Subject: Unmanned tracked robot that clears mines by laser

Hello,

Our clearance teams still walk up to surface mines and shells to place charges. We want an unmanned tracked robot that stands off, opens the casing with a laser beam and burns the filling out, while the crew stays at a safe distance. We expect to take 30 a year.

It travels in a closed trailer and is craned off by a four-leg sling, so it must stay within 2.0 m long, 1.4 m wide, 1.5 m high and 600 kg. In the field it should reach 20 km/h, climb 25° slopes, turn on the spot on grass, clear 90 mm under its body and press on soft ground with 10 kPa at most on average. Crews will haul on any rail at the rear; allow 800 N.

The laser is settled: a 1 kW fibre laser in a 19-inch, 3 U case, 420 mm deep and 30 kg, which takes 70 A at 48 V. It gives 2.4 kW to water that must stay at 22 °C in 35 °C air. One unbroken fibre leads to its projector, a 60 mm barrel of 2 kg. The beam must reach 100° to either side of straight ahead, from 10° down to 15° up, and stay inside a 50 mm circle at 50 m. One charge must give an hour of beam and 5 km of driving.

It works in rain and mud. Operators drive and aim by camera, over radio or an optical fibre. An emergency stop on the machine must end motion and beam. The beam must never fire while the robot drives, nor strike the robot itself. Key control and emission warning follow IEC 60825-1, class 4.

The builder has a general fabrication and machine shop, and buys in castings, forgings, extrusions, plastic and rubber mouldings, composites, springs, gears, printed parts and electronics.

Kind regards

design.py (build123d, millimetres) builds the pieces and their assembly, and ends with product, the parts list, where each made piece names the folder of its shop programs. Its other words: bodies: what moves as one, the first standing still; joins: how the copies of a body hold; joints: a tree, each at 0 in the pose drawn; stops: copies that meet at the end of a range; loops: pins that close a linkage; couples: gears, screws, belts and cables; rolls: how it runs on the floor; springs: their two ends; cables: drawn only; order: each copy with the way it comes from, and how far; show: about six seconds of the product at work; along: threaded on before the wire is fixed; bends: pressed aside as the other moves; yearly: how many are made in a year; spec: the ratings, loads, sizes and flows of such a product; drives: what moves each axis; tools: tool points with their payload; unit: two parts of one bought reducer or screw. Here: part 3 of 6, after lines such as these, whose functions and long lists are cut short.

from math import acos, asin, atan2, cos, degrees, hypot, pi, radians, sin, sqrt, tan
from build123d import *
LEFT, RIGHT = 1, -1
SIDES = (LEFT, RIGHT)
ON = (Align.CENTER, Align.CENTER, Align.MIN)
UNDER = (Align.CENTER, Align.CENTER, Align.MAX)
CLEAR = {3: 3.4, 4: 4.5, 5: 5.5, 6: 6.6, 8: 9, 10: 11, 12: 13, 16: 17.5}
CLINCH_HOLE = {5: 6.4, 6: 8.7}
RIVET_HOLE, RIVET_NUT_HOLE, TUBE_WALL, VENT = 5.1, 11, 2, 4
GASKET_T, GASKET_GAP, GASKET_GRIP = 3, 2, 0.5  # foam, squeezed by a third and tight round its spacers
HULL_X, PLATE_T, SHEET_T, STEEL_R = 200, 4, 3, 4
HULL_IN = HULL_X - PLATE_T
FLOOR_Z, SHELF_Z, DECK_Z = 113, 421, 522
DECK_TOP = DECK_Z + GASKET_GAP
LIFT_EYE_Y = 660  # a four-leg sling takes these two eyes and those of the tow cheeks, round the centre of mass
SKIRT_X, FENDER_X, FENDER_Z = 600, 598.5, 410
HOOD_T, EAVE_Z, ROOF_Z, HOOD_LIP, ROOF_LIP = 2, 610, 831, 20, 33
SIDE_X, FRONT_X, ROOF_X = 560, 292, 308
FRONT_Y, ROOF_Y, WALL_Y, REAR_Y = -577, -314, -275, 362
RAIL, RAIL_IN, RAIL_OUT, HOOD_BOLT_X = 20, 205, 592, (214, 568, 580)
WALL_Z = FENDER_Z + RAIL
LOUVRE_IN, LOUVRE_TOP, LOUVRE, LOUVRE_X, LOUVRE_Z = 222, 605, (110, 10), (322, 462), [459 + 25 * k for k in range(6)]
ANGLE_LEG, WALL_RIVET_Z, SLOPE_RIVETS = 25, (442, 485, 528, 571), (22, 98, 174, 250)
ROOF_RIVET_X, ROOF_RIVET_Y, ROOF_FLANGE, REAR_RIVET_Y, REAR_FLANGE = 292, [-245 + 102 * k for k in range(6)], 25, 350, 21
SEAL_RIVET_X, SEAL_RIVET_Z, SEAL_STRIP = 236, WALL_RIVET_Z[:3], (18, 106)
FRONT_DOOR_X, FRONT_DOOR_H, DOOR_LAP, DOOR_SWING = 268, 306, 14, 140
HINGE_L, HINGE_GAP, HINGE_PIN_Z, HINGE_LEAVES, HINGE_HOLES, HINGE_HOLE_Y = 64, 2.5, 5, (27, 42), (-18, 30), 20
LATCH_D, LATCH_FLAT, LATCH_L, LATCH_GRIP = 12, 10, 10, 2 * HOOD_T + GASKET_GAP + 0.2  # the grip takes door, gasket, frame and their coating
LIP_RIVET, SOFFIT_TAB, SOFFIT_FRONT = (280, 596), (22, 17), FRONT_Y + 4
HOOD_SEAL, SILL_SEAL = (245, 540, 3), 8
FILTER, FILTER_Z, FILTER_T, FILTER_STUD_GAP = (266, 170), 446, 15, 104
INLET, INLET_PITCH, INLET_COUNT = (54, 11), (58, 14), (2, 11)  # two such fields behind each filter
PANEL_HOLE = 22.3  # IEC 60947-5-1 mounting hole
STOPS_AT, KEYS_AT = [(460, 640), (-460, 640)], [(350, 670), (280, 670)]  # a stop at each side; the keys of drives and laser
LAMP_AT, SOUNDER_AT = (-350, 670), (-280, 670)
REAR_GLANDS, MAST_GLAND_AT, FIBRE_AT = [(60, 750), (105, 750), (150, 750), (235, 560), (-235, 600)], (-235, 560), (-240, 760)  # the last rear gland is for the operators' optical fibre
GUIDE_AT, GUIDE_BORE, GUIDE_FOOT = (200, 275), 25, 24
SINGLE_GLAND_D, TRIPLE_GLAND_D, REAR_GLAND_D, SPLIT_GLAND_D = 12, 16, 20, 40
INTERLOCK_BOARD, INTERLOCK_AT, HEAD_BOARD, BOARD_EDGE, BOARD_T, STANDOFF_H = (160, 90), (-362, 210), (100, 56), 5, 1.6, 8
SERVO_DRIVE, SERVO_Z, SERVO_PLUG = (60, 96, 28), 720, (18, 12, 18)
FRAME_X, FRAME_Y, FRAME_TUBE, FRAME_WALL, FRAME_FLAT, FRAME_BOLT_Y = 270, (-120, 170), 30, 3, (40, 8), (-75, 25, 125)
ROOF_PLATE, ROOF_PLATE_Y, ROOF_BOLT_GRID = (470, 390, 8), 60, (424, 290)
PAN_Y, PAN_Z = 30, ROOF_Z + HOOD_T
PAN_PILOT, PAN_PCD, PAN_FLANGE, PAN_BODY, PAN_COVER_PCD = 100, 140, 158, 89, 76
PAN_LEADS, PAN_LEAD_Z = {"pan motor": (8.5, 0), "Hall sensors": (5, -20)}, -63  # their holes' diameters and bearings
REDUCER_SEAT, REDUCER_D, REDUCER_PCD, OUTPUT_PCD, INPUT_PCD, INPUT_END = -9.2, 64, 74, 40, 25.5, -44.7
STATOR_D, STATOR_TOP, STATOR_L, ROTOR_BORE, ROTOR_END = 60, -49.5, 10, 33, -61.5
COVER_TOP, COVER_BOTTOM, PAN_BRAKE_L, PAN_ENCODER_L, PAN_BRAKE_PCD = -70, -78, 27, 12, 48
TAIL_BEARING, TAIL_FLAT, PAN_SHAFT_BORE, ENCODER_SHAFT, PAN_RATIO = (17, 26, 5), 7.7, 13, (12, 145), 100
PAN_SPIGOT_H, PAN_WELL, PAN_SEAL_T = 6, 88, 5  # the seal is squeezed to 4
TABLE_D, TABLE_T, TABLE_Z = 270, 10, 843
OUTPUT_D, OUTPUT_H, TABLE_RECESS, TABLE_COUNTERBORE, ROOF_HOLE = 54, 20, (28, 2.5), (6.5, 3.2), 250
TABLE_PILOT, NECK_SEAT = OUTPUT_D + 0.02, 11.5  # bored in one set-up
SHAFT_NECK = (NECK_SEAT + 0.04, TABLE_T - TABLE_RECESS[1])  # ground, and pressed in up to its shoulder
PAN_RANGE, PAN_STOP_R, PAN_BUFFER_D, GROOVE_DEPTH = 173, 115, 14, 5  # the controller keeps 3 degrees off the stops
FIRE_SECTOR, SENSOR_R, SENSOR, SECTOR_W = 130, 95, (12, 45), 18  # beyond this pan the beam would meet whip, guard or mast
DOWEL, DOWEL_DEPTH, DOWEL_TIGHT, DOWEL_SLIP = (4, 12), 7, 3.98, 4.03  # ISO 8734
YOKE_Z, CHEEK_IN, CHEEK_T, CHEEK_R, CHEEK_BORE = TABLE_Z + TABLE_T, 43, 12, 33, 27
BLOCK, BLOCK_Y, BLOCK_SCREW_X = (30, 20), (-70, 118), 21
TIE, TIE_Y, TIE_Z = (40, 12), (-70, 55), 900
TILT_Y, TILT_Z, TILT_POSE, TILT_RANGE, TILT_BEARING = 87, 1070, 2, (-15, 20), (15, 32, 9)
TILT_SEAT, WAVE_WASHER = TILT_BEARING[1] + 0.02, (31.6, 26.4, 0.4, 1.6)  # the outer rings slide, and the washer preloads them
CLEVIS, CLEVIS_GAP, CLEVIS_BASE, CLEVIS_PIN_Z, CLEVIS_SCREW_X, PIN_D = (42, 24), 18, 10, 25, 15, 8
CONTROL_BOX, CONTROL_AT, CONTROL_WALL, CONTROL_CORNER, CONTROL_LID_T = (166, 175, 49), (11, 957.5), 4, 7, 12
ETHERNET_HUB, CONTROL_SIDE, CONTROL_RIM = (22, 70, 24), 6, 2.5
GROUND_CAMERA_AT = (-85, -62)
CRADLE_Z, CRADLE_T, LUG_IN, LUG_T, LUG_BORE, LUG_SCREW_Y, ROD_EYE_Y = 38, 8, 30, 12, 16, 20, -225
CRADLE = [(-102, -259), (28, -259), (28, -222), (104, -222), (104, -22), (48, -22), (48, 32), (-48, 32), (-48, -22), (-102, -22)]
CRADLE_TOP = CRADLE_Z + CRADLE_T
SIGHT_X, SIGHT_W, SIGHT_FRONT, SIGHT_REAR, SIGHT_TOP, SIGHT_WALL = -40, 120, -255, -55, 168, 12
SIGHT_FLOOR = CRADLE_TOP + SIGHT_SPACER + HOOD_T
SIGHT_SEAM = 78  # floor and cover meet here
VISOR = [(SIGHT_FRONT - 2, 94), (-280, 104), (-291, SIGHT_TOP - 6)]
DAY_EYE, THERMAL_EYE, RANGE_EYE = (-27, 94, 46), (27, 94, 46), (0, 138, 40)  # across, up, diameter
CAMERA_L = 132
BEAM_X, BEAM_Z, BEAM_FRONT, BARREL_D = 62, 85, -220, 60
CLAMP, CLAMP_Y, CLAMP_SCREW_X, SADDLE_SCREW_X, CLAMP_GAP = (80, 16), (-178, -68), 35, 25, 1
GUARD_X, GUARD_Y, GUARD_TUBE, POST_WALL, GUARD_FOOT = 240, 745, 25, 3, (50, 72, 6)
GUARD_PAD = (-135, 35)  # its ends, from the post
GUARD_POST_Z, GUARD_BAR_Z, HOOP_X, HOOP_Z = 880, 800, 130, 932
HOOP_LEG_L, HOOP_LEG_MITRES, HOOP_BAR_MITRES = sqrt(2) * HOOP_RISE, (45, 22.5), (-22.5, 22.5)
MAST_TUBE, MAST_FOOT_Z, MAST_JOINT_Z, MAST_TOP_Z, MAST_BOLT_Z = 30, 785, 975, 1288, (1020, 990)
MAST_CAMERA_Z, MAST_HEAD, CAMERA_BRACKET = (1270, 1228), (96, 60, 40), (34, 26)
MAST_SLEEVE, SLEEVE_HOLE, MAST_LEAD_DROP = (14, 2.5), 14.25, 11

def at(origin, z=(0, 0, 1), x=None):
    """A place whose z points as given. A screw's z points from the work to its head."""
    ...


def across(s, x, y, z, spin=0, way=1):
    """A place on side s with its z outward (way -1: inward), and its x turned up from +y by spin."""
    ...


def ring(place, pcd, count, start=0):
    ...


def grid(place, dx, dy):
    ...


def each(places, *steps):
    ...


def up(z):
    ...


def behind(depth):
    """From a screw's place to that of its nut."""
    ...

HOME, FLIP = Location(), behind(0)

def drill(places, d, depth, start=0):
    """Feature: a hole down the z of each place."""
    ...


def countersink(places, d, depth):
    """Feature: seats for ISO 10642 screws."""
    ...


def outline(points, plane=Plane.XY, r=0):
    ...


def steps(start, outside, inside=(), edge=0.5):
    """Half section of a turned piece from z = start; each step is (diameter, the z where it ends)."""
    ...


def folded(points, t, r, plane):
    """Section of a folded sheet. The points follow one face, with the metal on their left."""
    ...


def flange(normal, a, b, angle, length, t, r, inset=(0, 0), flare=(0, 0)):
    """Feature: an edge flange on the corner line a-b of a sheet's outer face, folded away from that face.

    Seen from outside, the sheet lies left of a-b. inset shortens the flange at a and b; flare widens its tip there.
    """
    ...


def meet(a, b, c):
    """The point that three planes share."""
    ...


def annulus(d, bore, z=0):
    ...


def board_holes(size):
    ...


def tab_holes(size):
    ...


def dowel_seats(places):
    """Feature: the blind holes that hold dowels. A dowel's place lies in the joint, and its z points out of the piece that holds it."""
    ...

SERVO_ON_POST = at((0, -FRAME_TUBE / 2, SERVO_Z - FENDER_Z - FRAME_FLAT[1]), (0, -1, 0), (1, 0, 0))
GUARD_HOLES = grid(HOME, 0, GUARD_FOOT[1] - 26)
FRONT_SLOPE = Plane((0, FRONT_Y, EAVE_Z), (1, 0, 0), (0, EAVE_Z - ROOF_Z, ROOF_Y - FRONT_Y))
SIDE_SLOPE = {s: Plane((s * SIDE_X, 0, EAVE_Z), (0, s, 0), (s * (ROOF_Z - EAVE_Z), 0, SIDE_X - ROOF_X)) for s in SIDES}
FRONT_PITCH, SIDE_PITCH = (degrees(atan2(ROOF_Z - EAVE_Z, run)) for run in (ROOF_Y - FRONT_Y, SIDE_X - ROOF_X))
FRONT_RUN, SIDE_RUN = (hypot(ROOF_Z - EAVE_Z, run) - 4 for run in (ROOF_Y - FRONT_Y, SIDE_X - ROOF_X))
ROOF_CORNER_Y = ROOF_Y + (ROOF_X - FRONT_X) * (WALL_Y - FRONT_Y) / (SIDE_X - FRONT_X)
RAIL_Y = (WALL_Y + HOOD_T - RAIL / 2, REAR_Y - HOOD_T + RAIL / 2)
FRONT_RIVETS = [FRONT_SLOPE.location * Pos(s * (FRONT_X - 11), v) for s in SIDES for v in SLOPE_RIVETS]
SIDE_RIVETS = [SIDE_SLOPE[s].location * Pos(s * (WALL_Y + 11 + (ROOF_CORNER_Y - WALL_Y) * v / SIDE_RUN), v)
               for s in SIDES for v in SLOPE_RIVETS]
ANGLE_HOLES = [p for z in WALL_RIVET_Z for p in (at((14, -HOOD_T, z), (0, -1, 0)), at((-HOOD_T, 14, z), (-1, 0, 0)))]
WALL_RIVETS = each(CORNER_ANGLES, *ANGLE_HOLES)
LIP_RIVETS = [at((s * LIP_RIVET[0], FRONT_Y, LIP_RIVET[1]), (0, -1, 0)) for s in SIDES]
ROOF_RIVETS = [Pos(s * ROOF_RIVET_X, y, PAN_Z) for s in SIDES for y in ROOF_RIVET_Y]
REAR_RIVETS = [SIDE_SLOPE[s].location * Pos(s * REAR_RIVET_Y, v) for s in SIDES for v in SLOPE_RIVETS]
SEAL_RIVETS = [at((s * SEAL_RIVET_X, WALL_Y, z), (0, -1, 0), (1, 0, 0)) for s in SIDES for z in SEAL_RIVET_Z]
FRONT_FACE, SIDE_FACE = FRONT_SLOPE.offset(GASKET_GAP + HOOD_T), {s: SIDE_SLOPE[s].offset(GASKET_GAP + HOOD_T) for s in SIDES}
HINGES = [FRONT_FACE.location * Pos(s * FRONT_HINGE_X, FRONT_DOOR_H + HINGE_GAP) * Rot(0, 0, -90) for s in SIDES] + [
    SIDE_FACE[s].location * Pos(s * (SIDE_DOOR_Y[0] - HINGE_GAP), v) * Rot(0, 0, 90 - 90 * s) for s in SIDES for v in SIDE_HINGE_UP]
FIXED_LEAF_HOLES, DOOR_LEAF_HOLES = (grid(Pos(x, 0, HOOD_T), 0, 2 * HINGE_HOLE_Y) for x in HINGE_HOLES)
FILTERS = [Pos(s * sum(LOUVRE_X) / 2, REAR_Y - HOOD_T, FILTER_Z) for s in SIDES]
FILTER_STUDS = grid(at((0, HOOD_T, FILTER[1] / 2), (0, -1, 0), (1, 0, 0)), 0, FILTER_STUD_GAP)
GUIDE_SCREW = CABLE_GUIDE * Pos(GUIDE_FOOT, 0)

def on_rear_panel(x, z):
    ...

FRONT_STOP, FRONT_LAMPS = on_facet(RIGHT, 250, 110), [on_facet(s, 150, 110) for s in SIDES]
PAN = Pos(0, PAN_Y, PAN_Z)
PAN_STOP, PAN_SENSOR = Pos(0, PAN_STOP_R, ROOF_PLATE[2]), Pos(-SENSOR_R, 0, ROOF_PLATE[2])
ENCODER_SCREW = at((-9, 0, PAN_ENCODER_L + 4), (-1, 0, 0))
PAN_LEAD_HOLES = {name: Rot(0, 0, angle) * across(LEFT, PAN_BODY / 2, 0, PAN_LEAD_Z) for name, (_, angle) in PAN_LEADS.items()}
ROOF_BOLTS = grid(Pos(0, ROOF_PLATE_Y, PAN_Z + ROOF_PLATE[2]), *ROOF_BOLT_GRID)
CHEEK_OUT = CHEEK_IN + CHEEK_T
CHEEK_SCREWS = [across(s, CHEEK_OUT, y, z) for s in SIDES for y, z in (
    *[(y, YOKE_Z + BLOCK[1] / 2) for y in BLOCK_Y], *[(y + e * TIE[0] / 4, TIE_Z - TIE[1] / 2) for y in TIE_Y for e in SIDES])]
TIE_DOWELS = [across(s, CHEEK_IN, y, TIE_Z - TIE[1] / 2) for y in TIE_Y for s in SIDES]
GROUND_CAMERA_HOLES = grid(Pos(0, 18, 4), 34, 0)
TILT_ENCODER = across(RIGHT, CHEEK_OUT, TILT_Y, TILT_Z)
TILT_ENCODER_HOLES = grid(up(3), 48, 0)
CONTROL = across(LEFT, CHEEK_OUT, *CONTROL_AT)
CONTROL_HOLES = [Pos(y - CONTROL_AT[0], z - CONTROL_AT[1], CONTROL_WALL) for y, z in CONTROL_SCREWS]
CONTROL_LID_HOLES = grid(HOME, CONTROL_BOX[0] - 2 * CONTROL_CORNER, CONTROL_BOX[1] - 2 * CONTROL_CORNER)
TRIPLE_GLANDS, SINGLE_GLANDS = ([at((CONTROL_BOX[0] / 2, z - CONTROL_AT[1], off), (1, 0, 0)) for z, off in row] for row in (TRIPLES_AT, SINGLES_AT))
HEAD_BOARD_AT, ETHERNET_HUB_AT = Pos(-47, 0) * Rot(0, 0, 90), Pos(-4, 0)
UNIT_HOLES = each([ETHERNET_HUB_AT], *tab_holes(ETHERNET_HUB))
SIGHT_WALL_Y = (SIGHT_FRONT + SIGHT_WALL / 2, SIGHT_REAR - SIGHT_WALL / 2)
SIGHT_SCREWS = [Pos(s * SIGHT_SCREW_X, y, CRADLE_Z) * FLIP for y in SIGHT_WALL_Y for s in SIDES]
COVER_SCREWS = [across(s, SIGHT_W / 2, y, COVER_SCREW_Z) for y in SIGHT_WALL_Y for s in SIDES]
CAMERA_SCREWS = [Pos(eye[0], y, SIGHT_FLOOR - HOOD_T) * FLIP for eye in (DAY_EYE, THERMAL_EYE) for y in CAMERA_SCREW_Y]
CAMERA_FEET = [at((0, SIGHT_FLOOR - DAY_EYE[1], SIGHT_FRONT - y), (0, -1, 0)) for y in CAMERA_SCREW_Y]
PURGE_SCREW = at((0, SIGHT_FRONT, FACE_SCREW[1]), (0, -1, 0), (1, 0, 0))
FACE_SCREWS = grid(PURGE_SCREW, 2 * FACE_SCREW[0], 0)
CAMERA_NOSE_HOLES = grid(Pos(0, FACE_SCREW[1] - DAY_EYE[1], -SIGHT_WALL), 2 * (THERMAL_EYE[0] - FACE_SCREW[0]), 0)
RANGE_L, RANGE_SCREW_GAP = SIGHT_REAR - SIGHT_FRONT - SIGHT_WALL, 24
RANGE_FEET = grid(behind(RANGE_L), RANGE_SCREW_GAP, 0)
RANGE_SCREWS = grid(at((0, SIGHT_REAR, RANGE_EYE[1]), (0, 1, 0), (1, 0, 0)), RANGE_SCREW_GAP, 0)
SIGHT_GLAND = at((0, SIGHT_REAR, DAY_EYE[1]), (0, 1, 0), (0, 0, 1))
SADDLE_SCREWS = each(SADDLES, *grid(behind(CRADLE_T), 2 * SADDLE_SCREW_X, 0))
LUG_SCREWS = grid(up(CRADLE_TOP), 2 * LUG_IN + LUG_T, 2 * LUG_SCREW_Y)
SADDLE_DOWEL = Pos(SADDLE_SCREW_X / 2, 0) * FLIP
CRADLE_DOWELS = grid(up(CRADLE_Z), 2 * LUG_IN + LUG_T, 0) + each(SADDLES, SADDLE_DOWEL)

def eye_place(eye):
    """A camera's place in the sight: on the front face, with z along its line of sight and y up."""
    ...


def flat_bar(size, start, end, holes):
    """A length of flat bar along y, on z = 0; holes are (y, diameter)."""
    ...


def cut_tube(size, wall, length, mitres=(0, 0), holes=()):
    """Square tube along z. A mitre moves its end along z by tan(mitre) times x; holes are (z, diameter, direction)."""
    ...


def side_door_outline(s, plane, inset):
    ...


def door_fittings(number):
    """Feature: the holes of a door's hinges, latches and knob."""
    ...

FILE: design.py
def make_side_panel(s):
    with BuildPart() as panel:
        wall = [(WALL_Y, WALL_Z), (REAR_Y, WALL_Z), (REAR_Y, EAVE_Z), (WALL_Y, EAVE_Z)]
        extrude(outline(wall, Plane.YZ.offset(s * SIDE_X)), -s * HOOD_T)
        eave = [(s * SIDE_X, *p) for p in wall[2:]]
        flange((s, 0, 0), *eave[::s], 90 - SIDE_PITCH, hypot(ROOF_Z - EAVE_Z, SIDE_X - ROOF_X), HOOD_T, HOOD_T, flare=(0, WALL_Y - ROOF_CORNER_Y)[::s])
        ridge = [(s * ROOF_X, y, ROOF_Z) for y in (REAR_Y, ROOF_CORNER_Y)]
        flange(SIDE_SLOPE[s].z_dir, *ridge[::s], SIDE_PITCH, ROOF_FLANGE, HOOD_T, HOOD_T, (4, 30)[::s])
        extrude(side_door_outline(s, SIDE_SLOPE[s], DOOR_LAP), -HOOD_T, mode=Mode.SUBTRACT)
        drill(SIDE_RIVETS + WALL_RIVETS + ROOF_RIVETS + REAR_RIVETS + each(HINGES[2:], *FIXED_LEAF_HOLES), RIVET_HOLE, 4 * HOOD_T)
    return panel.part


def make_side_door():  # the same blank serves both sides
    with BuildPart() as door:
        extrude(side_door_outline(LEFT, SIDE_FACE[LEFT], 0), -HOOD_T)
        door_fittings(1)
    return door.part


def make_side_gasket():  # the same blank serves both sides
    with BuildPart() as gasket:
        extrude(side_door_outline(LEFT, SIDE_SLOPE[LEFT], 2), GASKET_T)
        extrude(side_door_outline(LEFT, SIDE_SLOPE[LEFT], DOOR_LAP - 2), GASKET_T, mode=Mode.SUBTRACT)
    return gasket.part


def make_front_gasket():
    x, top, width = FRONT_DOOR_X - 2, FRONT_DOOR_H - 2, DOOR_LAP - 4
    half = [(x - width, top - width), (x - width, 2), (x, 2), (x, top)]
    with BuildPart() as gasket:
        extrude(outline(half + [(-x, v) for x, v in half[::-1]], FRONT_SLOPE, 2), GASKET_T)
    return gasket.part


def make_sill_seal():  # on the front door's lip; the soffit's edge presses into it
    with BuildPart() as seal:
        Box(2 * (FRONT_DOOR_X - DOOR_LAP - 1), SILL_SEAL, SILL_SEAL, align=(Align.CENTER, Align.MIN, Align.CENTER))
    return seal.part


def make_hood_seal():  # shuts the hood's front or rear wall on to fenders, hull and deck
    (x, top, t), press = HOOD_SEAL, GASKET_GRIP
    hull = [(HULL_IN - 1, DECK_TOP), (HULL_IN - 1, DECK_Z), (HULL_X, DECK_Z), (HULL_X, FENDER_Z)]
    half = [(x - press, z - press) for x, z in hull] + [(x, FENDER_Z - press), (x, top)]
    with BuildPart() as seal:
        extrude(outline(half + [(-x, z) for x, z in half[::-1]], Plane.XZ), t)
        drill(each([Pos(0, -WALL_Y - t)], *SEAL_RIVETS), RIVET_HOLE, t)
    return seal.part


def make_seal_strip():  # clamps the hood's seal to a louvre panel
    with BuildPart() as strip:
        with BuildSketch():
            RectangleRounded(*SEAL_STRIP, 3)
        extrude(amount=HOOD_T)
        drill([Pos(0, z - SEAL_RIVET_Z[1]) * FLIP for z in SEAL_RIVET_Z], RIVET_HOLE, HOOD_T)
    return strip.part


def make_filter_holder():  # y = 0 on the rear panel, z = 0 under the mat; both come out by the side door
    (width, high), y = FILTER, -FILTER_T - HOOD_T
    corners = [(i * (width / 2 + HOOD_T), y, z) for i, z in ((-1, high), (-1, -HOOD_T), (1, -HOOD_T), (1, high))]
    with BuildPart() as holder:
        with BuildSketch(Plane.XZ.offset(-y)):
            Polygon(*[(x, z) for x, _, z in corners], align=None)
            with Locations((0, high / 2)), GridLocations(LOUVRE_X[1] - LOUVRE_X[0], 0, 2, 1):
                RectangleRounded(INLET[0] + INLET_PITCH[0], high - 20, 6, mode=Mode.SUBTRACT)
        extrude(amount=-HOOD_T)
        drill(each(FILTER_STUDS, FLIP), CLEAR[5], 2 * FILTER_T)
        for a, b, inset in zip(corners, corners[1:], ((0, 5), (5, 5), (5, 0))):
            flange((0, -1, 0), a, b, 90, -y, HOOD_T, HOOD_T, inset)
    return holder.part


def make_louvre_filter():
    with BuildPart() as mat:
        Box(FILTER[0], FILTER_T, FILTER[1], align=(Align.CENTER, Align.MAX, Align.MIN))
        drill(each(FILTER_STUDS, FLIP), CLEAR[5], 2 * FILTER_T)
    return mat.part


def make_cable_guide():  # the turret's cables slide through it as the head pans
    with BuildPart() as guide:
        with BuildSketch(Plane.XZ):
            Rectangle(GUIDE_FOOT + 7, 2, align=(Align.MIN, Align.MIN))
            with Locations((0, GUIDE_BORE / 2 + 2.5)):
                Circle(GUIDE_BORE / 2 + 2.5)
                Circle(GUIDE_BORE / 2, mode=Mode.SUBTRACT)
        extrude(amount=6, both=True)
        drill([Pos(GUIDE_FOOT, 0) * FLIP], CLEAR[5], 2)
    return guide.part


def make_front_frame():
    jamb, header = FRONT_DOOR_X - DOOR_LAP, FRONT_DOOR_H - DOOR_LAP
    half = [(jamb, header), (jamb, 0), (FRONT_X, 0), (FRONT_X, FRONT_RUN)]
    with BuildPart() as frame:
        extrude(outline(half + [(-x, v) for x, v in half[::-1]], FRONT_SLOPE), -HOOD_T)
        for a, b in ((-FRONT_X, -jamb), (jamb, FRONT_X)):
            flange(FRONT_SLOPE.z_dir, (a, FRONT_Y, EAVE_Z), (b, FRONT_Y, EAVE_Z), 90 - FRONT_PITCH, HOOD_LIP, HOOD_T, HOOD_T)
        drill(FRONT_RIVETS + LIP_RIVETS + each(HINGES[:2], *FIXED_LEAF_HOLES), RIVET_HOLE, 4 * HOOD_T)
    return frame.part


def make_front_door():
    low = -(GASKET_GAP + HOOD_T) * tan(radians(90 - FRONT_PITCH) / 2)
    corners = [(-FRONT_DOOR_X, low), (FRONT_DOOR_X, low), (FRONT_DOOR_X, FRONT_DOOR_H), (-FRONT_DOOR_X, FRONT_DOOR_H)]
    with BuildPart() as door:
        extrude(outline(corners, FRONT_FACE), -HOOD_T)
        flange(FRONT_FACE.z_dir, *[FRONT_FACE.from_local_coords(p) for p in corners[:2]], 90 - FRONT_PITCH, HOOD_LIP + 2, HOOD_T, HOOD_T)
        door_fittings(0)
    return door.part


def make_corner_facet(s):
    a, b, c = Vector(s * FRONT_X, FRONT_Y, EAVE_Z), Vector(s * SIDE_X, WALL_Y, EAVE_Z), Vector(s * FRONT_X, ROOF_Y, ROOF_Z)
    face = Plane(a, z_dir=(b - a).cross(c - a) * s)
    front, side = FRONT_SLOPE.offset(-HOOD_T), SIDE_SLOPE[s].offset(-HOOD_T)
    corners = [meet(face, wall, Plane.XY.offset(z)) for wall, z in (
        (front, ROOF_Z - 3), (front, EAVE_Z), (side, EAVE_Z), (side, ROOF_Z - 3))]
    lip = Vector(face.z_dir.X, face.z_dir.Y)
    with BuildPart() as facet:
        extrude(Face(Wire.make_polygon(corners)), HOOD_T, dir=-face.z_dir)
        for k, (normal, length, inset) in enumerate(((front.z_dir, 25, (8, 10)), (lip, HOOD_LIP, (4, 4)), (side.z_dir, 25, (10, 8)))):
            flange(face.z_dir, *corners[k:k + 2][::s], face.z_dir.get_angle(normal), length, HOOD_T, HOOD_T, inset[::s])
        drill(FRONT_RIVETS + SIDE_RIVETS, RIVET_HOLE, 2 * HOOD_T)
        drill([FRONT_STOP, *FRONT_LAMPS], PANEL_HOLE, HOOD_T)
    return facet.part


def make_roof():
    x, y = ROOF_X + HOOD_T * tan(radians(SIDE_PITCH) / 2), ROOF_Y - HOOD_T * tan(radians(FRONT_PITCH) / 2)
    half = [(FRONT_X, y), (x, ROOF_CORNER_Y), (x, REAR_Y + HOOD_T)]
    corners = half + [(-x, y) for x, y in half[::-1]]
    with BuildPart() as roof:
        extrude(outline(corners, Plane.XY.offset(PAN_Z)), -HOOD_T)
        for k, angle, inset in ((0, FRONT_PITCH, 2), (2, SIDE_PITCH, 5), (3, 90, 5), (4, SIDE_PITCH, 5)):
            flange((0, 0, 1), (*corners[k - 1], PAN_Z), (*corners[k], PAN_Z), angle, ROOF_LIP, HOOD_T, HOOD_T, (inset, inset))
        drill([PAN], ROOF_HOLE, HOOD_T)
        drill(ROOF_BOLTS, CLEAR[10], HOOD_T, ROOF_PLATE[2])
        drill(ROOF_RIVETS + each(HINGES[:2], *FIXED_LEAF_HOLES), RIVET_HOLE, 3 * HOOD_T)
        drill([GUIDE_SCREW], CLINCH_HOLE[5], HOOD_T)
    return roof.part


def make_louvre_panel():  # the same blank serves both sides
    x, top = SIDE_X - HOOD_T, LOUVRE_TOP
    with BuildPart() as panel:
        extrude(outline([(LOUVRE_IN, WALL_Z), (x, WALL_Z), (x, top), (LOUVRE_IN, top)], Plane.XZ.offset(-WALL_Y)), -HOOD_T)
        with BuildSketch(Plane.XZ.offset(-WALL_Y)) as slots:
            with Locations(*[(x, z) for x in LOUVRE_X for z in LOUVRE_Z]):
                SlotOverall(*LOUVRE)
        extrude(slots.sketch, -HOOD_T, mode=Mode.SUBTRACT)
        drill(WALL_RIVETS + SEAL_RIVETS, RIVET_HOLE, HOOD_T)
    return panel.part


def make_soffit():  # closes the hood under its overhang
    top, rear = LOUVRE_TOP + HOOD_T, WALL_Y + HOOD_T
    half = [(FRONT_X - 2, SOFFIT_FRONT), (SIDE_X - 6, WALL_Y), (SIDE_X - 6, rear)]
    with BuildPart() as soffit:
        extrude(outline(half + [(-x, y) for x, y in half[::-1]], Plane.XY.offset(top)), -HOOD_T)
        flange((0, 0, 1), *[(s * (LOUVRE_IN - 1), rear, top) for s in SIDES], 90, top - DECK_TOP - 2, HOOD_T, HOOD_T)
        for s in SIDES:
            tab = [(s * LIP_RIVET[0] + end * SOFFIT_TAB[0] / 2, FRONT_Y + HOOD_T, top) for end in (-1, 1)]
            flange((0, 0, 1), *tab, 90, SOFFIT_TAB[1], HOOD_T, HOOD_T)
        drill(LIP_RIVETS, RIVET_HOLE, 2 * HOOD_T)
    return soffit.part


def make_rear_panel():
    inside, face = SIDE_SLOPE[LEFT].offset(-HOOD_T), Plane.XZ.offset(-REAR_Y)
    eave, ridge = meet(inside, face, Plane.YZ.offset(SIDE_X - HOOD_T)), meet(inside, face, Plane.XY.offset(ROOF_Z - HOOD_T))
    half = [(RAIL_IN, DECK_TOP + 4), (RAIL_IN, WALL_Z), (eave.X, WALL_Z), (eave.X, eave.Z), (ridge.X, ridge.Z)]
    with BuildPart() as panel:
        extrude(outline(half + [(-x, z) for x, z in half[::-1]], face, 3), HOOD_T)
        for s in SIDES:
            slope = [(s * p.X, REAR_Y, p.Z) for p in (ridge, eave)]
            flange((0, 1, 0), *slope[::s], 90, REAR_FLANGE, HOOD_T, HOOD_T, (8, 8))
        with BuildSketch(face) as inlets:
            with Locations(*[(s * x, FILTER_Z + FILTER[1] / 2) for s in SIDES for x in LOUVRE_X]), GridLocations(*INLET_PITCH, *INLET_COUNT):
                SlotOverall(*INLET)
        extrude(inlets.sketch, HOOD_T, mode=Mode.SUBTRACT)
        drill(each(each(FILTERS, *FILTER_STUDS), FLIP), 5, HOOD_T)
        drill(WALL_RIVETS + each(REAR_RIVETS, up(-HOOD_T)), RIVET_HOLE, HOOD_T)
        drill([on_rear_panel(*p) for p in (*STOPS_AT, *KEYS_AT, LAMP_AT, SOUNDER_AT)], PANEL_HOLE, HOOD_T)
        drill([on_rear_panel(*p) for p in (*REAR_GLANDS, MAST_GLAND_AT)], REAR_GLAND_D + 0.4, HOOD_T)
        drill([on_rear_panel(*FIBRE_AT)], SPLIT_GLAND_D + 0.4, HOOD_T)  # the fibre's QBH plug passes through
    return panel.part


def make_corner_angle():
    leg, t = ANGLE_LEG, HOOD_T
    with BuildPart() as angle:
        extrude(outline([(0, 0), (leg, 0), (leg, t), (t, t), (t, leg), (0, leg)], Plane.XY.offset(WALL_Z + 1)), 160)
        drill(ANGLE_HOLES, RIVET_HOLE, 2 * t)
    return angle.part


def make_cross_rail():
    return flat_bar((RAIL, RAIL), RAIL_IN, RAIL_OUT, [(x, CLEAR[5]) for x in HOOD_BOLT_X])


def make_side_rail():
    return cut_tube(RAIL, TUBE_WALL, RAIL_Y[1] - RAIL_Y[0] - RAIL)


def hinge_leaf(way, reach, knuckles, holes):
    """A leaf on z = 0 that reaches along x from the pin; knuckles are (middle, length) along y."""
    with BuildPart() as leaf:
        with BuildSketch(Plane((way * (reach + 5.5) / 2, 0, 0))):
            RectangleRounded(reach - 5.5, HINGE_L, 4)
        extrude(amount=HOOD_T)
        for y, length in knuckles:
            with Locations(Pos(0, y, HINGE_PIN_Z) * Rot(90, 0, 0)):
                Cylinder(4.5, length)
            with Locations((way * 5, y)):
                Box(10, length, HOOD_T, align=ON)
        drill(holes, RIVET_HOLE, HOOD_T)
    return leaf.part

def make_fixed_leaf():
    with BuildPart() as leaf:
        add(hinge_leaf(-1, HINGE_LEAVES[0], [(s * (HINGE_L / 2 - 8), 16) for s in SIDES], FIXED_LEAF_HOLES))
        with Locations(up(HINGE_PIN_Z) * Rot(90, 0, 0)):
            Cylinder(2, HINGE_L)
    return leaf.part


def make_door_leaf():
    finger = [Vector(p).rotate(Axis.Z, -DOOR_SWING) + Vector(0, HINGE_PIN_Z)
              for p in ((0, HOOD_T - HINGE_PIN_Z), (-9, HOOD_T - HINGE_PIN_Z), (-9, 0), (0, 3))]
    with BuildPart() as leaf:
        add(hinge_leaf(1, HINGE_LEAVES[1], [(0, HINGE_L - 32.3)], DOOR_LEAF_HOLES))
        extrude(outline([(p.X, p.Y) for p in finger], Plane.XZ), 12, both=True)  # meets the fixed leaf when open
        with Locations(up(HINGE_PIN_Z) * Rot(90, 0, 0)):
            Cylinder(2.05, HINGE_L, mode=Mode.SUBTRACT)
    return leaf.part


def make_hinge_shim():
    with BuildPart() as shim:
        with BuildSketch(Plane((HINGE_HOLES[0], 0, 0))):
            RectangleRounded(18, HINGE_L, 4)
        extrude(amount=-HOOD_T)
        drill(FIXED_LEAF_HOLES, RIVET_HOLE, 2 * HOOD_T)
    return shim.part


def make_latch_barrel():
    with BuildPart() as barrel:
        Cylinder(LATCH_D / 2, LATCH_L, align=UNDER)
        Box(LATCH_D, LATCH_FLAT, 2 * LATCH_L, mode=Mode.INTERSECT)
        Cone(8.5, 7, 3, align=ON)
        Hole(3.55)
    return barrel.part


def make_latch_wing():
    with BuildPart() as wing:
        revolve(steps(-LATCH_L - 0.1, [(7, 3.1), (11, 9)], edge=0), Axis.Z)
        extrude(outline([(-5, 6), (5, 6), (14, 14), (12, 21), (-12, 21), (-14, 14)], Plane.XZ, 2), 2, both=True)
        with Locations(up(-LATCH_L - 0.1)):
            Box(4.5, 4.5, 3, align=UNDER)
    return wing.part


def make_latch_cam():
    root, tip = -LATCH_L - 0.1, -LATCH_GRIP
    with BuildPart() as cam:
        extrude(folded([(27, tip), (15, tip), (10, root), (-6, root)], 2, 1, Plane.XZ), 6, both=True)
        Box(4.5, 4.5, 40, mode=Mode.SUBTRACT)
        for s in SIDES:  # ramps that draw the door onto its gasket
            extrude(outline([(2 * s, tip), (6 * s, tip), (6 * s, tip - 1.8)], Plane.YZ.offset(16)), 11, dir=(1, 0, 0), mode=Mode.SUBTRACT)
    return cam.part


def make_knob():
    with BuildPart() as knob:
        with Locations(up(8)):
            Sphere(10)
        split(bisect_by=Plane.XY)
        drill([FLIP], 5, 9.1)
    return knob.part


def make_frame_foot():
    return flat_bar(FRAME_FLAT, FRAME_Y[0] - 25, FRAME_Y[1] + 25, [(y, CLEAR[10]) for y in FRAME_BOLT_Y])


def make_frame_post():  # all four are tapped alike for the servo drive
    with BuildPart() as post:
        add(cut_tube(FRAME_TUBE, FRAME_WALL, ROOF_Z - FENDER_Z - 2 * FRAME_FLAT[1] - FRAME_TUBE, holes=[(30, VENT, (0, 1, 0))]))
        drill(each([SERVO_ON_POST], *tab_holes(SERVO_DRIVE)), 3, SHEET_T + FRAME_WALL)
    return post.part


def make_frame_beam():
    return cut_tube(FRAME_TUBE, FRAME_WALL, 2 * FRAME_X + FRAME_TUBE)


def make_frame_rail():
    bolts = [ROOF_PLATE_Y + s * ROOF_BOLT_GRID[1] / 2 for s in SIDES]
    return flat_bar(FRAME_FLAT, FRAME_Y[0] - 25, bolts[0] + 20, [(y, 8) for y in bolts])


# ---- Pan drive; z = 0 under the roof plate ----

def make_roof_plate():
    with BuildPart() as plate:
        with BuildSketch(Plane((0, ROOF_PLATE_Y - PAN_Y, 0))):
            RectangleRounded(*ROOF_PLATE[:2], 20)
        extrude(amount=ROOF_PLATE[2])
        drill([FLIP], PAN_PILOT, ROOF_PLATE[2])
        countersink(ring(up(ROOF_PLATE[2]), PAN_PCD, 6), 8, ROOF_PLATE[2])
        drill(grid(Pos(0, ROOF_PLATE_Y - PAN_Y) * FLIP, *ROOF_BOLT_GRID), CLEAR[8], ROOF_PLATE[2])
        drill([PAN_STOP], 6, ROOF_PLATE[2])
        drill([PAN_SENSOR], SENSOR[0], ROOF_PLATE[2])  # M12 x 1
    return plate.part


def make_sector_sensor():  # it lets the laser fire only while it feels the turntable's face; z = 0 on its own
    with BuildPart() as sensor:
        Cylinder(SENSOR[0] / 2, SENSOR[1], align=UNDER)
    return sensor.part


def make_pan_housing():
    with BuildPart() as housing:
        revolve(steps(COVER_TOP, [(PAN_BODY, -14), (PAN_FLANGE, 0), (PAN_PILOT - 0.04, PAN_SPIGOT_H)],
                      [(STATOR_D + 0.05, STATOR_TOP), (STATOR_D - 2, -41), (REDUCER_D, REDUCER_SEAT), (PAN_WELL, PAN_SPIGOT_H)], 0.4), Axis.Z)
        drill(ring(HOME, PAN_PCD, 6), 8, 14)
        drill(ring(up(REDUCER_SEAT), REDUCER_PCD, 12), 3, 11)
        drill(ring(up(COVER_TOP) * FLIP, PAN_COVER_PCD, 4, 45), 4, 11)
        for name, (d, _) in PAN_LEADS.items():
            drill([PAN_LEAD_HOLES[name]], d, 20)
    return housing.part


def make_pan_cover():
    top = COVER_TOP + 3
    with BuildPart() as cover:
        revolve(steps(COVER_BOTTOM, [(PAN_BODY, COVER_TOP), (STATOR_D, top)], [(23, top - TAIL_BEARING[2]), (TAIL_BEARING[1] - 0.01, top)], 0.4), Axis.Z)
        drill(ring(up(COVER_TOP), PAN_COVER_PCD, 4, 45), CLEAR[4], COVER_TOP - COVER_BOTTOM)
        drill(ring(up(top), PAN_BRAKE_PCD, 3), 3, top - COVER_BOTTOM)
    return cover.part


def make_pan_shaft():
    with BuildPart() as shaft:
        revolve(steps(-95, [(TAIL_BEARING[0] + 0.01, COVER_TOP + 3), (19, ROTOR_END), (ROTOR_BORE - 0.03, STATOR_TOP + 2), (38, INPUT_END + 3)],
                      [(0, INPUT_END), (32, INPUT_END + 3)], 0.3), Axis.Z)
        drill([up(INPUT_END)], PAN_SHAFT_BORE, 60)
        drill(ring(up(INPUT_END), INPUT_PCD, 6), CLEAR[3], INPUT_END - ROTOR_END)
        with Locations((TAIL_FLAT + 5, 0, COVER_BOTTOM - 2)):
            Box(10, 20, 20, align=UNDER, mode=Mode.SUBTRACT)  # drives the brake's hub
    return shaft.part


def make_encoder_shaft():  # takes the turntable's angle down to the encoder
    with BuildPart() as shaft:
        revolve(steps(0, [SHAFT_NECK, ENCODER_SHAFT], edge=0), Axis.Z)
    return shaft.part


def make_pan_seal():  # greased felt
    return make_washer(PAN_WELL, PAN_PILOT, PAN_SEAL_T)


def make_reducer_housing():  # hollow strain wave unit, size 17; z = 0 on its seat
    with BuildPart() as case:
        revolve(steps(-28.5, [(REDUCER_D - 0.02, 0), (84, 7), (REDUCER_D, 19)], [(24.1, 2.2), (54.1, 19)]), Axis.Z)
        drill(ring(up(7), REDUCER_PCD, 12), 3.5, 7)
    return case.part


def make_reducer_output():
    with BuildPart() as output:
        revolve(steps(2.3, [(OUTPUT_D, OUTPUT_H)], [(24.9, OUTPUT_H)]), Axis.Z)
        drill(ring(up(OUTPUT_H), OUTPUT_PCD, 12), 3, 4.5)
    return output.part


def make_reducer_input():
    with BuildPart() as shaft:
        revolve(steps(INPUT_END - REDUCER_SEAT, [(31.98, -28.6), (24, 21)], [(19, 21)], 0.3), Axis.Z)
        drill(ring(up(INPUT_END - REDUCER_SEAT) * FLIP, INPUT_PCD, 6), 3, 4.5)
    return shaft.part


def make_pan_stator():  # z = 0 on its shoulder
    with BuildPart() as stack:
        extrude(annulus(STATOR_D, 43), -STATOR_L)
        with PolarLocations(21.5, 18):
            Box(2.4, 1.2, STATOR_L, align=UNDER, mode=Mode.SUBTRACT)
    return stack.part


def make_pan_windings():
    with BuildPart() as windings:
        for z in (0, -STATOR_L - 4.5):
            revolve(steps(z, [(56.4, z + 4.5)], [(45.6, z + 4.5)], 1), Axis.Z)
    return windings.part


def make_hall_board():  # tells the servo drive where the rotor's magnets stand
    with BuildPart() as board:
        extrude(annulus(56, 44, -STATOR_L - 4.5), -2.5)
    return board.part


def make_pan_rotor():
    with BuildPart() as rotor:
        extrude(annulus(41.8, ROTOR_BORE, 2), -STATOR_L - 4)
    return rotor.part


def make_pan_brake():
    with BuildPart() as brake:
        revolve(steps(0, [(56, PAN_BRAKE_L)], [(24, 3), (42, 7), (24, PAN_BRAKE_L)]), Axis.Z)
        drill(ring(FLIP, PAN_BRAKE_PCD, 3), CLEAR[3], PAN_BRAKE_L)
    return brake.part


def make_pan_brake_disc():
    with BuildPart() as disc:
        revolve(steps(3, [(40, 7), (23, 15)], edge=0), Axis.Z)
        with BuildSketch():
            Circle(TAIL_BEARING[0] / 2 + 0.03)
            with Locations((TAIL_FLAT + 5.03, 0)):
                Rectangle(10, 20, mode=Mode.SUBTRACT)
        extrude(amount=15, mode=Mode.SUBTRACT)
    return disc.part


def make_pan_encoder():
    with BuildPart() as encoder:
        revolve(steps(0, [(56, PAN_ENCODER_L)], [(18.2, 2.9), (37, 9.1), (18.2, PAN_ENCODER_L)]), Axis.Z)
        drill(ring(FLIP, PAN_BRAKE_PCD, 3), CLEAR[3], PAN_ENCODER_L)
    return encoder.part


def make_pan_encoder_ring():
    with BuildPart() as rotor:
        revolve(steps(0.5, [(18, 3), (36, 9), (18, PAN_ENCODER_L + 8)], [(ENCODER_SHAFT[0] + 0.02, PAN_ENCODER_L + 8)], 0), Axis.Z)
        drill([ENCODER_SCREW], 3, 4)
    return rotor.part


# ---- Yoke ----

def table_groove(r, width, middle, half):
    """A groove under the turntable, whose ends' centres lie half degrees each side of its middle."""
    with BuildSketch() as groove:
        with BuildLine() as path:
            CenterArc((0, 0), r, middle - half, 2 * half)
        SlotArc(path.edge(), width)
    return groove.sketch


def make_turntable():
    top, play = Pos(0, -PAN_Y, TABLE_T), 0.5
    with BuildPart() as table:
        extrude(annulus(TABLE_D, NECK_SEAT), TABLE_T)
        drill([FLIP], TABLE_PILOT, PAN_Z + REDUCER_SEAT + OUTPUT_H - TABLE_Z)  # centres it on the reducer
        drill([FLIP], *TABLE_RECESS)
        for groove in (table_groove(PAN_STOP_R, PAN_BUFFER_D + 2 * play, 90, PAN_RANGE - degrees(play / PAN_STOP_R)),  # ends the pan
                       table_groove(SENSOR_R, SECTOR_W, 0, 180 - FIRE_SECTOR)):  # forbids the beam
            extrude(groove, GROOVE_DEPTH, dir=(0, 0, 1), mode=Mode.SUBTRACT)
        drill(ring(FLIP, OUTPUT_PCD, 12), CLEAR[3], TABLE_T)
        drill(ring(up(TABLE_T), OUTPUT_PCD, 12), *TABLE_COUNTERBORE)
        drill([top * Pos(s * BLOCK_SCREW_X, y) for y in BLOCK_Y for s in SIDES], 6, TABLE_T)
        drill([top * Pos(0, y) for y in BLOCK_Y], DOWEL_TIGHT, TABLE_T)
        drill(each([top * Pos(*GROUND_CAMERA_AT)], *GROUND_CAMERA_HOLES), 4, 2 * TABLE_T)
    return table.part


def make_yoke_block():
    with BuildPart() as block:
        Box(2 * CHEEK_IN, *BLOCK)
        drill(grid(up(BLOCK[1] / 2), 2 * BLOCK_SCREW_X, 0), CLEAR[6], BLOCK[1])
        drill([up(BLOCK[1] / 2)], DOWEL_SLIP, BLOCK[1])
        drill([across(s, CHEEK_IN, 0, 0) for s in SIDES], 5, 11)
    return block.part


def make_yoke_tie():
    with BuildPart() as tie:
        Box(2 * CHEEK_IN, *TIE)
        drill(grid(up(TIE[1] / 2), 2 * CLEVIS_SCREW_X, 0), CLEAR[5], TIE[1])
        drill([across(s, CHEEK_IN, e * TIE[0] / 4, 0) for s in SIDES for e in SIDES], 5, 11)
        dowel_seats([across(s, CHEEK_IN, 0, 0) for s in SIDES])
    return tie.part


def make_yoke_cheek(s):
    toe, heel = BLOCK_Y[0] - 20, BLOCK_Y[1] + 20
    lower = [(TILT_Y - CHEEK_R + 3, TILT_Z + 13.7), (-32, TIE_Z), (toe, TIE_Z), (toe, YOKE_Z), (heel, YOKE_Z), (heel, TIE_Z), (TILT_Y + CHEEK_R, TILT_Z)]
    with BuildPart() as cheek:
        with BuildSketch(Plane.YZ.offset(s * CHEEK_IN)):
            with BuildLine():
                Polyline(*lower)
                ThreePointArc(lower[-1], (TILT_Y, TILT_Z + CHEEK_R), lower[0])
            make_face()
            add(outline([(-10, 912), (78, 912), (66, 952), (18, 968)], r=6), mode=Mode.SUBTRACT)
        extrude(amount=s * CHEEK_T)
        drill([across(s, CHEEK_IN, TILT_Y, TILT_Z, way=-1)], TILT_SEAT, TILT_BEARING[2] + WAVE_WASHER[3] * (s == LEFT))
        drill([across(s, CHEEK_OUT, TILT_Y, TILT_Z)], CHEEK_BORE, CHEEK_T)
        countersink(CHEEK_SCREWS, 5, CHEEK_T)
        drill(each(TIE_DOWELS, FLIP), DOWEL_SLIP, CHEEK_T)
        drill(each([CONTROL], *CONTROL_HOLES), 5, CHEEK_T + CONTROL_WALL)
        drill(each([TILT_ENCODER], *TILT_ENCODER_HOLES), 3, CHEEK_T + 3)
    return cheek.part


def make_clevis():
    with BuildPart() as clevis:
        with BuildSketch(Plane.YZ):
            Rectangle(CLEVIS[1], CLEVIS_PIN_Z, align=(Align.CENTER, Align.MIN))
            with Locations((0, CLEVIS_PIN_Z)):
                Circle(CLEVIS[1] / 2)
        extrude(amount=CLEVIS[0] / 2, both=True)
        with Locations(up(CLEVIS_BASE)):
            Box(CLEVIS_GAP, CLEVIS[1], 40, align=ON, mode=Mode.SUBTRACT)
        pin = [across(LEFT, CLEVIS[0] / 2, 0, CLEVIS_PIN_Z)]
        drill(pin, 6, CLEVIS[0])
        drill(pin, PIN_D, CLEVIS[0] / 2)
        drill(grid(FLIP, 2 * CLEVIS_SCREW_X, 0), 5, 11)
    return clevis.part


def control_pocket(wall, z):
    with BuildSketch(Plane.XY.offset(z)) as pocket:
        RectangleRounded(CONTROL_BOX[0] - 2 * wall, CONTROL_BOX[1] - 2 * wall, 27 - wall)
    return pocket.sketch


def make_control_gasket():
    with BuildPart() as gasket:
        extrude(control_pocket(CONTROL_RIM, 0), GASKET_T)
        extrude(control_pocket(CONTROL_SIDE, 0), GASKET_T, mode=Mode.SUBTRACT)
    return gasket.part


def make_control_box():
    with BuildPart() as box:
        with BuildSketch():
            RectangleRounded(*CONTROL_BOX[:2], 4)
        extrude(amount=CONTROL_BOX[2])
        extrude(control_pocket(CONTROL_SIDE, CONTROL_WALL), CONTROL_BOX[2], mode=Mode.SUBTRACT)
        extrude(control_pocket(CONTROL_RIM, CONTROL_BOX[2]), -GASKET_GAP, mode=Mode.SUBTRACT)  # the gasket's rebate
        drill(each(CONTROL_LID_HOLES, up(CONTROL_BOX[2])), 4, 10)
        drill(CONTROL_HOLES, CLEAR[5], CONTROL_WALL)
        drill(each(each([HEAD_BOARD_AT], *board_holes(HEAD_BOARD)) + UNIT_HOLES, up(CONTROL_WALL)), 3, 2 * CONTROL_WALL)
        drill(SINGLE_GLANDS, SINGLE_GLAND_D, CONTROL_SIDE)  # M12 x 1.5 for cable glands
        drill(TRIPLE_GLANDS, TRIPLE_GLAND_D, CONTROL_SIDE)  # M16 x 1.5
    return box.part


def make_control_lid():
    with BuildPart() as lid:
        with BuildSketch():
            RectangleRounded(*CONTROL_BOX[:2], 4)
        extrude(amount=CONTROL_LID_T)
        extrude(control_pocket(CONTROL_SIDE, 0), CONTROL_LID_T - SHEET_T, mode=Mode.SUBTRACT)  # room for the leads
        drill(each(CONTROL_LID_HOLES, FLIP), CLEAR[4], CONTROL_LID_T)
    return lid.part


def make_cylinder():  # z = 0 in the rear eye, the pin along x
    with BuildPart() as case:
        with BuildSketch(Plane.YZ):
            with Locations((0, 8)):
                SlotCenterToCenter(16, 20, rotation=90)
            Circle(PIN_D / 2 + 0.02, mode=Mode.SUBTRACT)
        extrude(amount=CLEVIS_GAP / 2 - 0.1, both=True)
        with BuildSketch(Plane((0, 19, 15))):
            SlotCenterToCenter(38, 42, rotation=90)  # gear case
        extrude(amount=30)
        revolve(steps(44, [(36, 150), (39, 164)], edge=1), Axis.Z)
        with Locations((0, 38, 44)):
            Cylinder(18, 62, align=ON)  # motor, brake and encoder
        drill([up(164)], 20.1, 140)
    return case.part


def make_cylinder_rod():  # z = 0 in its eye
    with BuildPart() as rod:
        revolve(steps(-180, [(20, 10)], edge=1.5), Axis.Z)
        with GridLocations(CLEVIS_GAP + 9.8, 0, 2, 1):
            Box(10, 30, 50, mode=Mode.SUBTRACT)
        drill([across(LEFT, 10, 0, 0)], PIN_D + 0.04, 20)
    return rod.part


def make_tilt_encoder():
    with BuildPart() as encoder:
        revolve(steps(0, [(58, 3), (38, 20)]), Axis.Z)
        drill([FLIP], 17, 5)
        drill(TILT_ENCODER_HOLES, CLEAR[3], 3)
    return encoder.part


def make_ground_camera():
    with BuildPart() as camera:
        with Locations((0, 18)):
            Box(44, 16, 4, align=ON)
            Box(14, 16, 20, align=ON)
        with Locations(at((0, 28, 26), (0, -1, 0))):
            Cylinder(11, 72, align=ON)
        drill([at((0, -44, 26), (0, -1, 0))], 15, 3)
        drill(GROUND_CAMERA_HOLES, CLEAR[4], 4)
    return camera.part


# ---- Head; the origin is on the tilt axis ----

def make_cradle():
    with BuildPart() as cradle:
        extrude(outline(CRADLE, Plane.XY.offset(CRADLE_Z), 5), CRADLE_T)
        drill(LUG_SCREWS + SADDLE_SCREWS + [Pos(SIGHT_X, 0) * p for p in SIGHT_SCREWS], CLEAR[6], CRADLE_T)
        drill(grid(Pos(0, ROD_EYE_Y, CRADLE_TOP), 2 * CLEVIS_SCREW_X, 0), CLEAR[5], CRADLE_T)
        drill(each(CRADLE_DOWELS, FLIP), DOWEL_SLIP, CRADLE_T)
    return cradle.part


def make_tilt_lug():
    with BuildPart() as lug:
        with BuildSketch(Plane.YZ):
            Circle(LUG_SCREW_Y + 8)
            Rectangle(2 * LUG_SCREW_Y + 16, CRADLE_Z, align=(Align.CENTER, Align.MIN))
            Circle(LUG_BORE / 2, mode=Mode.SUBTRACT)
        extrude(amount=LUG_T / 2, both=True)
        drill(grid(up(CRADLE_Z), 0, 2 * LUG_SCREW_Y), 6, 15)
        dowel_seats([up(CRADLE_Z)])
    return lug.part


def make_tilt_shaft():
    seat, lug, end = TILT_BEARING[0] + 0.01, LUG_BORE + 0.04, CHEEK_OUT - 1
    with BuildPart() as shaft:
        revolve(steps(-end, [(seat, 1.5 - CHEEK_IN), (lug, -LUG_IN), (21, LUG_IN), (lug, CHEEK_IN - 1.5), (seat, end)], edge=0.4), Axis.Z)
    return shaft.part


def sight_wall(y):
    """Feature: the plate that closes one end of the sight, with the threads for floor and cover."""
    with BuildSketch(Plane.XZ.offset(-y)) as wall:
        with Locations((0, SIGHT_FLOOR)):
            Rectangle(SIGHT_W - 2 * HOOD_T, SIGHT_TOP - HOOD_T - SIGHT_FLOOR, align=(Align.CENTER, Align.MIN))
        fillet(wall.vertices(), 3)
    extrude(wall.sketch, SIGHT_WALL / 2, both=True)
    drill(SIGHT_SCREWS, 6, 11, SIGHT_FLOOR - CRADLE_Z)
    drill(COVER_SCREWS, 3, 8, HOOD_T)


def make_sight_face():
    with BuildPart() as face:
        sight_wall(SIGHT_WALL_Y[0])
        for eye in (DAY_EYE, THERMAL_EYE, RANGE_EYE):
            drill([eye_place(eye)], eye[2], SIGHT_WALL)
        drill(FACE_SCREWS, CLEAR[3], SIGHT_WALL)
        drill([PURGE_SCREW], 3, SIGHT_WALL)
    return face.part


def make_sight_back():
    with BuildPart() as back:
        sight_wall(SIGHT_WALL_Y[1])
        drill(RANGE_SCREWS, CLEAR[4], SIGHT_WALL)
        drill([SIGHT_GLAND], TRIPLE_GLAND_D, SIGHT_WALL)  # M16 x 1.5 for a cable gland
    return back.part


def make_sight_floor():
    x, low, rim = SIGHT_W / 2, SIGHT_FLOOR - HOOD_T, SIGHT_SEAM - 0.3
    with BuildPart() as floor:
        section = [(-x, rim), (-x, low), (x, low), (x, rim)]
        extrude(folded(section, HOOD_T, HOOD_T, Plane.XZ.offset(-SIGHT_REAR)), SIGHT_REAR - SIGHT_FRONT)
        drill(SIGHT_SCREWS, CLEAR[6], SIGHT_FLOOR)
        drill(CAMERA_SCREWS, CLEAR[4], HOOD_T)
    return floor.part


def make_sight_cover():
    x, low, front = SIGHT_W / 2, SIGHT_SEAM, VISOR[-1][0]
    with BuildPart() as cover:
        section = [(x, low), (x, SIGHT_TOP), (-x, SIGHT_TOP), (-x, low)]
        extrude(folded(section, HOOD_T, HOOD_T, Plane.XZ.offset(-SIGHT_REAR)), SIGHT_REAR - front)
        extrude(outline([(front, low), (VISOR[0][0], low), *VISOR], Plane.YZ), x, both=True, mode=Mode.SUBTRACT)
        drill(COVER_SCREWS, CLEAR[3], HOOD_T)
    return cover.part


def make_sight_seal():  # laps the seam between floor and cover from inside
    with BuildPart() as seal:
        Box(1, SIGHT_REAR - SIGHT_FRONT - 2 * SIGHT_WALL, 12)
    return seal.part


def make_sight_camera():  # day camera and thermal imager have cases of one size
    _, height, d = DAY_EYE
    with BuildPart() as camera:
        revolve(steps(-20, [(d - 0.4, -1)]), Axis.Z)
        drill([HOME], d - 7, 6)
        with Locations((0, SIGHT_FLOOR - height, -SIGHT_WALL)):
            Box(50, height - SIGHT_FLOOR + d / 2, CAMERA_L, align=(Align.CENTER, Align.MIN, Align.MAX))
        drill(CAMERA_FEET, 4, 9)
        drill(CAMERA_NOSE_HOLES, 3, 10)
    return camera.part


def make_rangefinder():
    d = RANGE_EYE[2]
    with BuildPart() as finder:
        revolve(steps(-RANGE_L, [(d - 0.4, -1)]), Axis.Z)
        drill([HOME], d - 10, 6)
        drill(RANGE_FEET, 4, 10)
    return finder.part


def make_lens(d, bore=0):
    with BuildPart() as lens:
        revolve(steps(-6, [(d, -3)], [(bore, -3)], 0), Axis.Z)
    return lens.part


def make_projector():  # a sealed unit with its focus drive and fibre connector
    with BuildPart() as barrel:
        stations = [(0, -10), (BARREL_D / 2, -10), (BARREL_D / 2, -200), (23, -215), (23, -262), (14, -270), (14, -320), (11, -325), (8, -385), (0, -385)]
        revolve(outline(stations, Plane.XZ), Axis.Z)
        with Locations(across(LEFT, 25, 0, -22)):
            Cylinder(10, 16, align=ON)
    return barrel.part


def make_projector_bezel():
    with BuildPart() as bezel:
        with BuildSketch():
            RectangleRounded(CLAMP[0], 76, 5)
            Circle(33, mode=Mode.SUBTRACT)
        extrude(amount=-10)
        extrude(annulus(68, 40, -10), 4)
        drill(grid(HOME, 62, 60), 6, 2)
    return bezel.part


def make_projector_ring():
    with BuildPart() as window_ring:
        revolve(steps(-6, [(66, 3)], [(52, 3)], 1), Axis.Z)
    return window_ring.part


def make_saddle():
    height = BEAM_Z - CRADLE_TOP
    with BuildPart() as saddle:
        Box(*CLAMP, height - CLAMP_GAP / 2, align=ON)
        drill([at((0, CLAMP[1] / 2, height), (0, 1, 0))], BARREL_D, CLAMP[1])
        drill(grid(FLIP, 2 * SADDLE_SCREW_X, 0), 6, 10)
        dowel_seats([SADDLE_DOWEL])
        drill(grid(up(height - CLAMP_GAP / 2), 2 * CLAMP_SCREW_X, 0), 4, 12)
    return saddle.part


def make_saddle_cap():  # z = 0 on the beam
    with BuildPart() as cap:
        with BuildSketch(Plane.XZ) as face:
            with Locations((0, CLAMP_GAP / 2)):
                Rectangle(CLAMP[0], 20, align=(Align.CENTER, Align.MIN))
            Polygon((26, 20.5), (15, 36.5), (-15, 36.5), (-26, 20.5), align=None)
            fillet(face.vertices().filter_by(lambda corner: abs(corner.X) < CLAMP_SCREW_X), 11)
            Circle(BARREL_D / 2, mode=Mode.SUBTRACT)
        extrude(amount=CLAMP[1] / 2, both=True)
        drill(grid(up(21), 2 * CLAMP_SCREW_X, 0), CLEAR[4], 21)
    return cap.part


# ---- Guard, mast and aerial ----

def make_guard_foot():
    with BuildPart() as foot:
        with BuildSketch():
            RectangleRounded(*GUARD_FOOT[:2], 5)
        extrude(amount=GUARD_FOOT[2])
        drill(each(GUARD_HOLES + [HOME], FLIP), CLEAR[8], GUARD_FOOT[2])
    return foot.part


def make_guard_pad():  # leads the loads of post and lifting eye into the hull's side
    x, (front, rear) = GUARD_X - HULL_X, GUARD_PAD
    with BuildPart() as pad:
        extrude(outline([(-x, front), (x, front), (x, rear), (-x, rear)], r=5), -GUARD_FOOT[2])
        drill(GUARD_HOLES + [HOME], CLEAR[8], GUARD_FOOT[2])
        drill([Pos(0, LIFT_EYE_Y - GUARD_Y)], CLEAR[16], GUARD_FOOT[2])
    return pad.part


def make_guard_post():
    return cut_tube(GUARD_TUBE, POST_WALL, GUARD_POST_Z - FENDER_Z - GUARD_FOOT[2])


def make_guard_bar():
    return cut_tube(GUARD_TUBE, TUBE_WALL, 2 * GUARD_X - GUARD_TUBE, holes=[(30, VENT, (1, 0, 0))])


def make_hoop_leg():
    return cut_tube(GUARD_TUBE, TUBE_WALL, HOOP_LEG_L, HOOP_LEG_MITRES)


def make_hoop_bar():
    return cut_tube(GUARD_TUBE, TUBE_WALL, 2 * HOOP_X, HOOP_BAR_MITRES, [(30, VENT, (1, 0, 0))])


def make_mast_foot():
    return cut_tube(MAST_TUBE, TUBE_WALL, MAST_JOINT_Z - MAST_FOOT_Z - 2)


def make_mast():
    cameras = [at((0, -MAST_TUBE / 2, z - MAST_JOINT_Z), (0, -1, 0), (1, 0, 0)) for z in MAST_CAMERA_Z]
    sleeves = [(z - MAST_JOINT_Z, SLEEVE_HOLE, (1, 0, 0)) for z in MAST_BOLT_Z]
    with BuildPart() as mast:
        add(cut_tube(MAST_TUBE, TUBE_WALL, MAST_TOP_Z - MAST_JOINT_Z, holes=sleeves))
        drill(each(cameras, HOME, Pos(0, -MAST_LEAD_DROP)), CLEAR[5], TUBE_WALL)  # for each camera's screw and lead
        drill(each(cameras, behind(MAST_TUBE)), CLEAR[10], TUBE_WALL)  # lets the screw's head in
    return mast.part
